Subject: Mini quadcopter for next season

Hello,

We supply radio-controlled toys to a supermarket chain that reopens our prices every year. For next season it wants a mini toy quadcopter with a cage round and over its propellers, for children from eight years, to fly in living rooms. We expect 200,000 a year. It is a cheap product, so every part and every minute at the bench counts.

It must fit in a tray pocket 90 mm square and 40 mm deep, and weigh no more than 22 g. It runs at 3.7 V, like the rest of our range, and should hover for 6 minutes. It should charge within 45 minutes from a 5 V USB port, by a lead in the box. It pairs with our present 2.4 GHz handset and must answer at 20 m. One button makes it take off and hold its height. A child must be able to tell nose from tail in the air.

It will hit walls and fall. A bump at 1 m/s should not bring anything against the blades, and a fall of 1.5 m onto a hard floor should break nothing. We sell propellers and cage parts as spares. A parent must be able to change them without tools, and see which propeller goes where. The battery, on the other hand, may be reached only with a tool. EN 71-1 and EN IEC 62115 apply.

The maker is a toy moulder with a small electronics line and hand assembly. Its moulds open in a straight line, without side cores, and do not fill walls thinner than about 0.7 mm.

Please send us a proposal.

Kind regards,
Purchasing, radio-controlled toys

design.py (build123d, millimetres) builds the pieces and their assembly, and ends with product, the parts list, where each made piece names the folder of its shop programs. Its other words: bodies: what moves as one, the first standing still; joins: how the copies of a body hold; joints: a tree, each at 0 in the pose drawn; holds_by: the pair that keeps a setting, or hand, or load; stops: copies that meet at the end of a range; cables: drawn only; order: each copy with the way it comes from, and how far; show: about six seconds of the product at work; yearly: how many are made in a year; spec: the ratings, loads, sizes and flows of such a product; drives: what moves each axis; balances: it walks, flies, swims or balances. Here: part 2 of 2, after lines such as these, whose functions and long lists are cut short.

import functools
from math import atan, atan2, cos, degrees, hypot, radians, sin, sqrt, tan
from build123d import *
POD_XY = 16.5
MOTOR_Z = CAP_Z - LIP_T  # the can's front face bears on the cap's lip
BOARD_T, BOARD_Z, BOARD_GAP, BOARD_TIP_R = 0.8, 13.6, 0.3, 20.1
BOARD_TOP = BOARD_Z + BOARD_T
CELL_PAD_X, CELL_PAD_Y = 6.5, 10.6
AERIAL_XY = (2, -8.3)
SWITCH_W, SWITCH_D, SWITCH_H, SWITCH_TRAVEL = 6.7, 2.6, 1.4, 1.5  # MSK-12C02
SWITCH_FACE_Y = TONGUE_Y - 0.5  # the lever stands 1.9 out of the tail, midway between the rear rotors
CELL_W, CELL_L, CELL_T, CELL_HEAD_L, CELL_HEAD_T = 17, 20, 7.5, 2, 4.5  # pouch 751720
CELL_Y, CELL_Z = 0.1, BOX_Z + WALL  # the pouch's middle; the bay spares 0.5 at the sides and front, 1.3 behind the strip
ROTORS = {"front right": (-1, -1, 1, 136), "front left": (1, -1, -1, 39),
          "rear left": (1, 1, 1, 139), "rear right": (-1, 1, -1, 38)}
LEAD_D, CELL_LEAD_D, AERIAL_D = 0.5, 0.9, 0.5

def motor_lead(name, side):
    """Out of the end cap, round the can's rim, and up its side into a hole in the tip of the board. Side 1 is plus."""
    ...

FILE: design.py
def cell_lead(side):
    """From the taped head, across the bay behind the pouch, and up into its hole in the board. Side -1 is plus."""
    y, top = CELL_Y + (CELL_L + CELL_HEAD_L) / 2 + 0.2 - side * 0.55, CELL_Z + (CELL_T + CELL_HEAD_T) / 2
    return [["frame", [-side * CELL_PAD_X, y, top], [side, 0, 0.45]],
            ["frame", [0, y, top + 0.9], [side, 0, 0]],
            ["frame", [side * (CELL_PAD_X - 3.4), y, top + 0.9], [side, 0, 0]],
            ["frame", [side * CELL_PAD_X, CELL_PAD_Y, BOARD_Z], [0, 0, 1]]]


def aerial():
    """A quarter wave at 2.4 GHz, curled under the dome."""
    z = BOARD_TOP + 3.2
    return [["frame", [*AERIAL_XY, BOARD_TOP], [0, 0, 1]], ["frame", [-2, -6.6, z], [-1, 0.4, 0]], ["frame", [-6.5, -0.5, z], [0, 1, 0]],
            ["frame", [-1.5, 3.8, z], [1, 0, 0]], ["frame", [6, 1, z], [1, -1, 0]]]


MOTOR = "coreless motor 6 x 12, shaft 0.8 x 4.5, 3.7 V, 60000 rpm unloaded, 1.5 ohm"
CELL = ("lithium polymer pouch cell 751720, 3.7 V, 150 mAh, 25C steady, 50C burst, 2C charge, "
        "with protection board (8 A trip, its own thermistor), 22 long over it, two leads")
SWITCH = "slide switch SPDT MSK-12C02, surface mount, right angle, 6.7 x 2.6, lever 2.5, 1.5 mm travel, 12 V 50 mA"
PROPELLERS = ["Red propeller CCW-1", "Red propeller CW-1", "Black propeller CCW-1", "Black propeller CW-1"]
CANS, SHAFTS, SCREWS = ([f"{piece}-{n}" for n in (1, 2, 3, 4)] for piece in ("Motor can", "Motor shaft", "Screw"))
LEAD_COLOURS = {-1: ("red pvc", "blue pvc"), 1: ("white pvc", "black pvc")}  # by the motor's turn
RED, BLACK = "#f5382e plastic", "#1c1c1e plastic"


def spun(*turns):
    """Each rotor so many turns on, its own way round."""
    return {name: 360 * n * rotor[2] for (name, rotor), n in zip(ROTORS.items(), turns)}


product = {
    "name": "Caged nano quadcopter",
    "yearly": 200000,
    "pieces": {
        "Lower shell": {"folder": "lower_shell", "material": "ABS", "finish": RED},
        "Upper shell": {"folder": "upper_shell", "material": "ABS", "finish": RED},
        "Guard": {"folder": "guard", "material": "PP", "finish": BLACK},
        "Top cage": {"folder": "top_cage", "material": "PP", "finish": BLACK},
        "Red propeller CCW": {"folder": "propeller_ccw", "material": "PP", "finish": RED},
        "Red propeller CW": {"folder": "propeller_cw", "material": "PP", "finish": RED},
        "Black propeller CCW": {"folder": "propeller_ccw", "material": "PP", "finish": BLACK},
        "Black propeller CW": {"folder": "propeller_cw", "material": "PP", "finish": BLACK},
        "Flight board": {"folder": "flight_board", "material": "FR4", "finish": "green"},
        "Cell pad": {"folder": "cell_pad", "material": "foam", "finish": "dark grey foam"},
        "Cell liner": {"folder": "cell_liner", "material": "PET", "finish": "black plastic"},
        "Barometer foam": {"folder": "barometer_foam", "material": "foam", "finish": "black foam"},
        # The motor's turning winding is weighed with its can
        "Motor can": {"bought": MOTOR, "material": "steel, nickel plated", "finish": "nickel", "grams": 1.33},
        "Motor shaft": {"bought": MOTOR, "material": "stainless steel", "finish": "steel", "grams": 0.068},
        "Cell": {"bought": CELL, "material": "foil pouch, lithium polymer", "finish": "silver foil", "grams": 3.8},
        "Cell head": {"bought": CELL, "material": "circuit board under polyimide tape", "finish": "yellow tape", "grams": 0.4},
        "Switch body": {"bought": SWITCH, "material": "steel", "finish": "nickel", "grams": 0.06},
        "Switch slider": {"bought": SWITCH, "material": "PA6", "finish": "black plastic", "grams": 0.01},
        "Charge socket": {"bought": "PicoBlade 53048 socket, 2 pins, 1.25 mm, right angle, 1 A", "material": "PA6", "finish": "white plastic", "grams": 0.07},
        "Screw": {"bought": "TAPPING 1.2x5"},
    },
    "bodies": {"frame": ["Lower shell-1"],
               **{f"{name} rotor": [shaft, prop] for name, shaft, prop in zip(ROTORS, SHAFTS, PROPELLERS)},
               "slider": ["Switch slider-1"]},
    "joins": [*[[can, "Upper shell-1", "press"] for can in CANS],
              *[[prop, shaft, "press"] for prop, shaft in zip(PROPELLERS, SHAFTS)],
              ["Guard-1", "Lower shell-1", "snap"],
              ["Top cage-1", "Guard-1", "snap"],
              ["Switch body-1", "Flight board-1", "solder"],
              ["Charge socket-1", "Flight board-1", "solder"],
              # These stick by their own adhesive backing, and the foams are drawn unsqueezed
              ["Barometer foam-1", "Upper shell-1", "glue"],
              ["Cell pad-1", "Flight board-1", "glue"],
              ["Cell pad-1", "Cell liner-1", "glue"],
              ["Cell liner-1", "Cell-1", "glue"]],
    "joints": [*[{"name": name, "type": "hinge", "on": "frame", "moves": f"{name} rotor", "at": [x * POD_XY, y * POD_XY, MOTOR_Z], "axis": [0, 0, 1]}
                 for name, (x, y, _, _) in ROTORS.items()],
               {"name": "power", "type": "slide", "on": "frame", "moves": "slider", "at": [0, SWITCH_FACE_Y, BOARD_Z - SWITCH_H / 2],
                "axis": [1, 0, 0], "range": [0, SWITCH_TRAVEL], "holds_by": ["Switch slider-1", "Switch body-1"]}],  # by its own detent
    "stops": [{"joint": "power", "at": end, "between": ["Switch slider-1", "Switch body-1"]} for end in (0, SWITCH_TRAVEL)],
    # Direct drive, worked out with 0.25 ohm in the cell and its leads, and with a tenth of the thrust lost on the body and the struts.
    # Hover: 32,000 rpm, 0.2 mN m and 0.4 A a rotor, 1.2 A from the cell. Full throttle on a full cell: 41,000 rpm and 0.63 A a rotor, and
    # 1.6 times the weight; at 3.7 V 38,000 rpm and 1.4 times; at 3.5 V, where the controller lands the craft, 1.3 times.
    # The peak is the controller's limit of 1.8 A a motor. Each rotor is driven one way only
    "drives": [{"joint": name, "by": [can, shaft], "rated": 0.0002, "peak": 0.001, "speed": 41000 * 6, "brake": False}
               for name, can, shaft in zip(ROTORS, CANS, SHAFTS)],
    "balances": True,
    # Rails: VBAT, 3.7 V, from the cell BT1 through its protection board, for the motors and the LEDs: 2.5 A at full throttle, and
    #        7.2 A at most, under the cell's burst rating of 7.5 A and its trip at 8 A.
    #        VSW, 30 mA, from VBAT through the switch SW1 when it is on, for the regulator U5.
    #        +3V0, 30 mA from U5, for the controller U1, gyro U2, radio U3 and barometer U4.
    #        VUSB, 5 V from the set's USB lead on J1, for the charger U6, which gives the cell 278 mA (under 2C) wherever the switch stands.
    #        U6 lies on top of the board, away from the cell, and sheds 0.35 W into the planes. It lights the two red lamps through Q6
    #        while it charges; they go out when the cell is full.
    # Motors: in the holes M1 to M4 (front right, front left, rear left, rear right) by their own two soldered leads,
    #        switched on the low side by Q1 to Q4 (5.7 A) with flyback diodes D1 to D4. No brakes or encoders.
    #        U1 reads each one's current on the shunts R16 to R19, holds it to 1.8 A, and stops all four if one draws over 1 A for 0.2 s.
    # Stop: with SW1 off the gates have no supply, and R6 to R9 hold Q1 to Q4 off.
    "cables": [*[{"d": LEAD_D, "finish": colour, "through": motor_lead(name, side)}
                 for name, rotor in ROTORS.items() for side, colour in zip((1, -1), LEAD_COLOURS[rotor[2]])],
               {"d": CELL_LEAD_D, "finish": "red silicone", "through": cell_lead(-1)},
               {"d": CELL_LEAD_D, "finish": "black silicone", "through": cell_lead(1)},
               {"d": AERIAL_D, "finish": "grey pvc", "through": aerial()}],
    # The leads of the motors and of the cell are soldered into the board's holes in the open upper shell, before the lower shell goes on.
    # A nest backs the guard's four knobs while the top cage is pressed in.
    "order": [
        {"put": ["Upper shell-1"]},
        {"put": ["Barometer foam-1"], "from": [0, 0, -1], "travel": 8},
        *[{"put": [can, shaft], "from": [0, 0, -1], "travel": 15} for can, shaft in zip(CANS, SHAFTS)],
        {"group": "electronics", "steps": [
            {"put": ["Flight board-1"]},
            {"put": ["Switch body-1", "Switch slider-1"], "from": [0, 0, -1], "travel": 5},
            {"put": ["Charge socket-1"], "from": [0, 0, 1], "travel": 5},
            {"put": ["Cell pad-1"], "from": [0, 0, -1], "travel": 5}]},
        {"put": ["@electronics"], "from": [0, 0, -1], "travel": 15},
        {"group": "battery", "steps": [
            {"put": ["Cell-1", "Cell head-1"]},
            {"put": ["Cell liner-1"], "from": [0, 0, 1], "travel": 5}]},
        {"put": ["@battery"], "from": [0, 0, -1], "travel": 10},
        {"put": ["Lower shell-1"], "from": [0, 0, -1], "travel": 20},
        {"put": SCREWS, "from": [0, 0, -1], "travel": 20},
        {"put": ["Guard-1"], "from": [0, 0, -1], "travel": 28},
        {"put": PROPELLERS, "from": [0, 0, 1], "travel": 8},
        {"put": ["Top cage-1"], "from": [0, 0, 1], "travel": 10},
    ],
    "show": [{"move": {"power": SWITCH_TRAVEL}, "seconds": 0.6},
             {"light": True, "seconds": 0.4},
             {"move": spun(2, 2, 2, 2), "seconds": 1.4},
             {"move": spun(6, 6, 6, 6), "seconds": 1.4, "steady": True},
             {"move": spun(8, 8, 10, 10), "seconds": 1.2, "steady": True},
             {"move": spun(12, 10, 14, 12), "seconds": 1.2, "steady": True}],
    "spec": {"grams": 18, "volts": 3.7, "run_hours": 0.1},
}
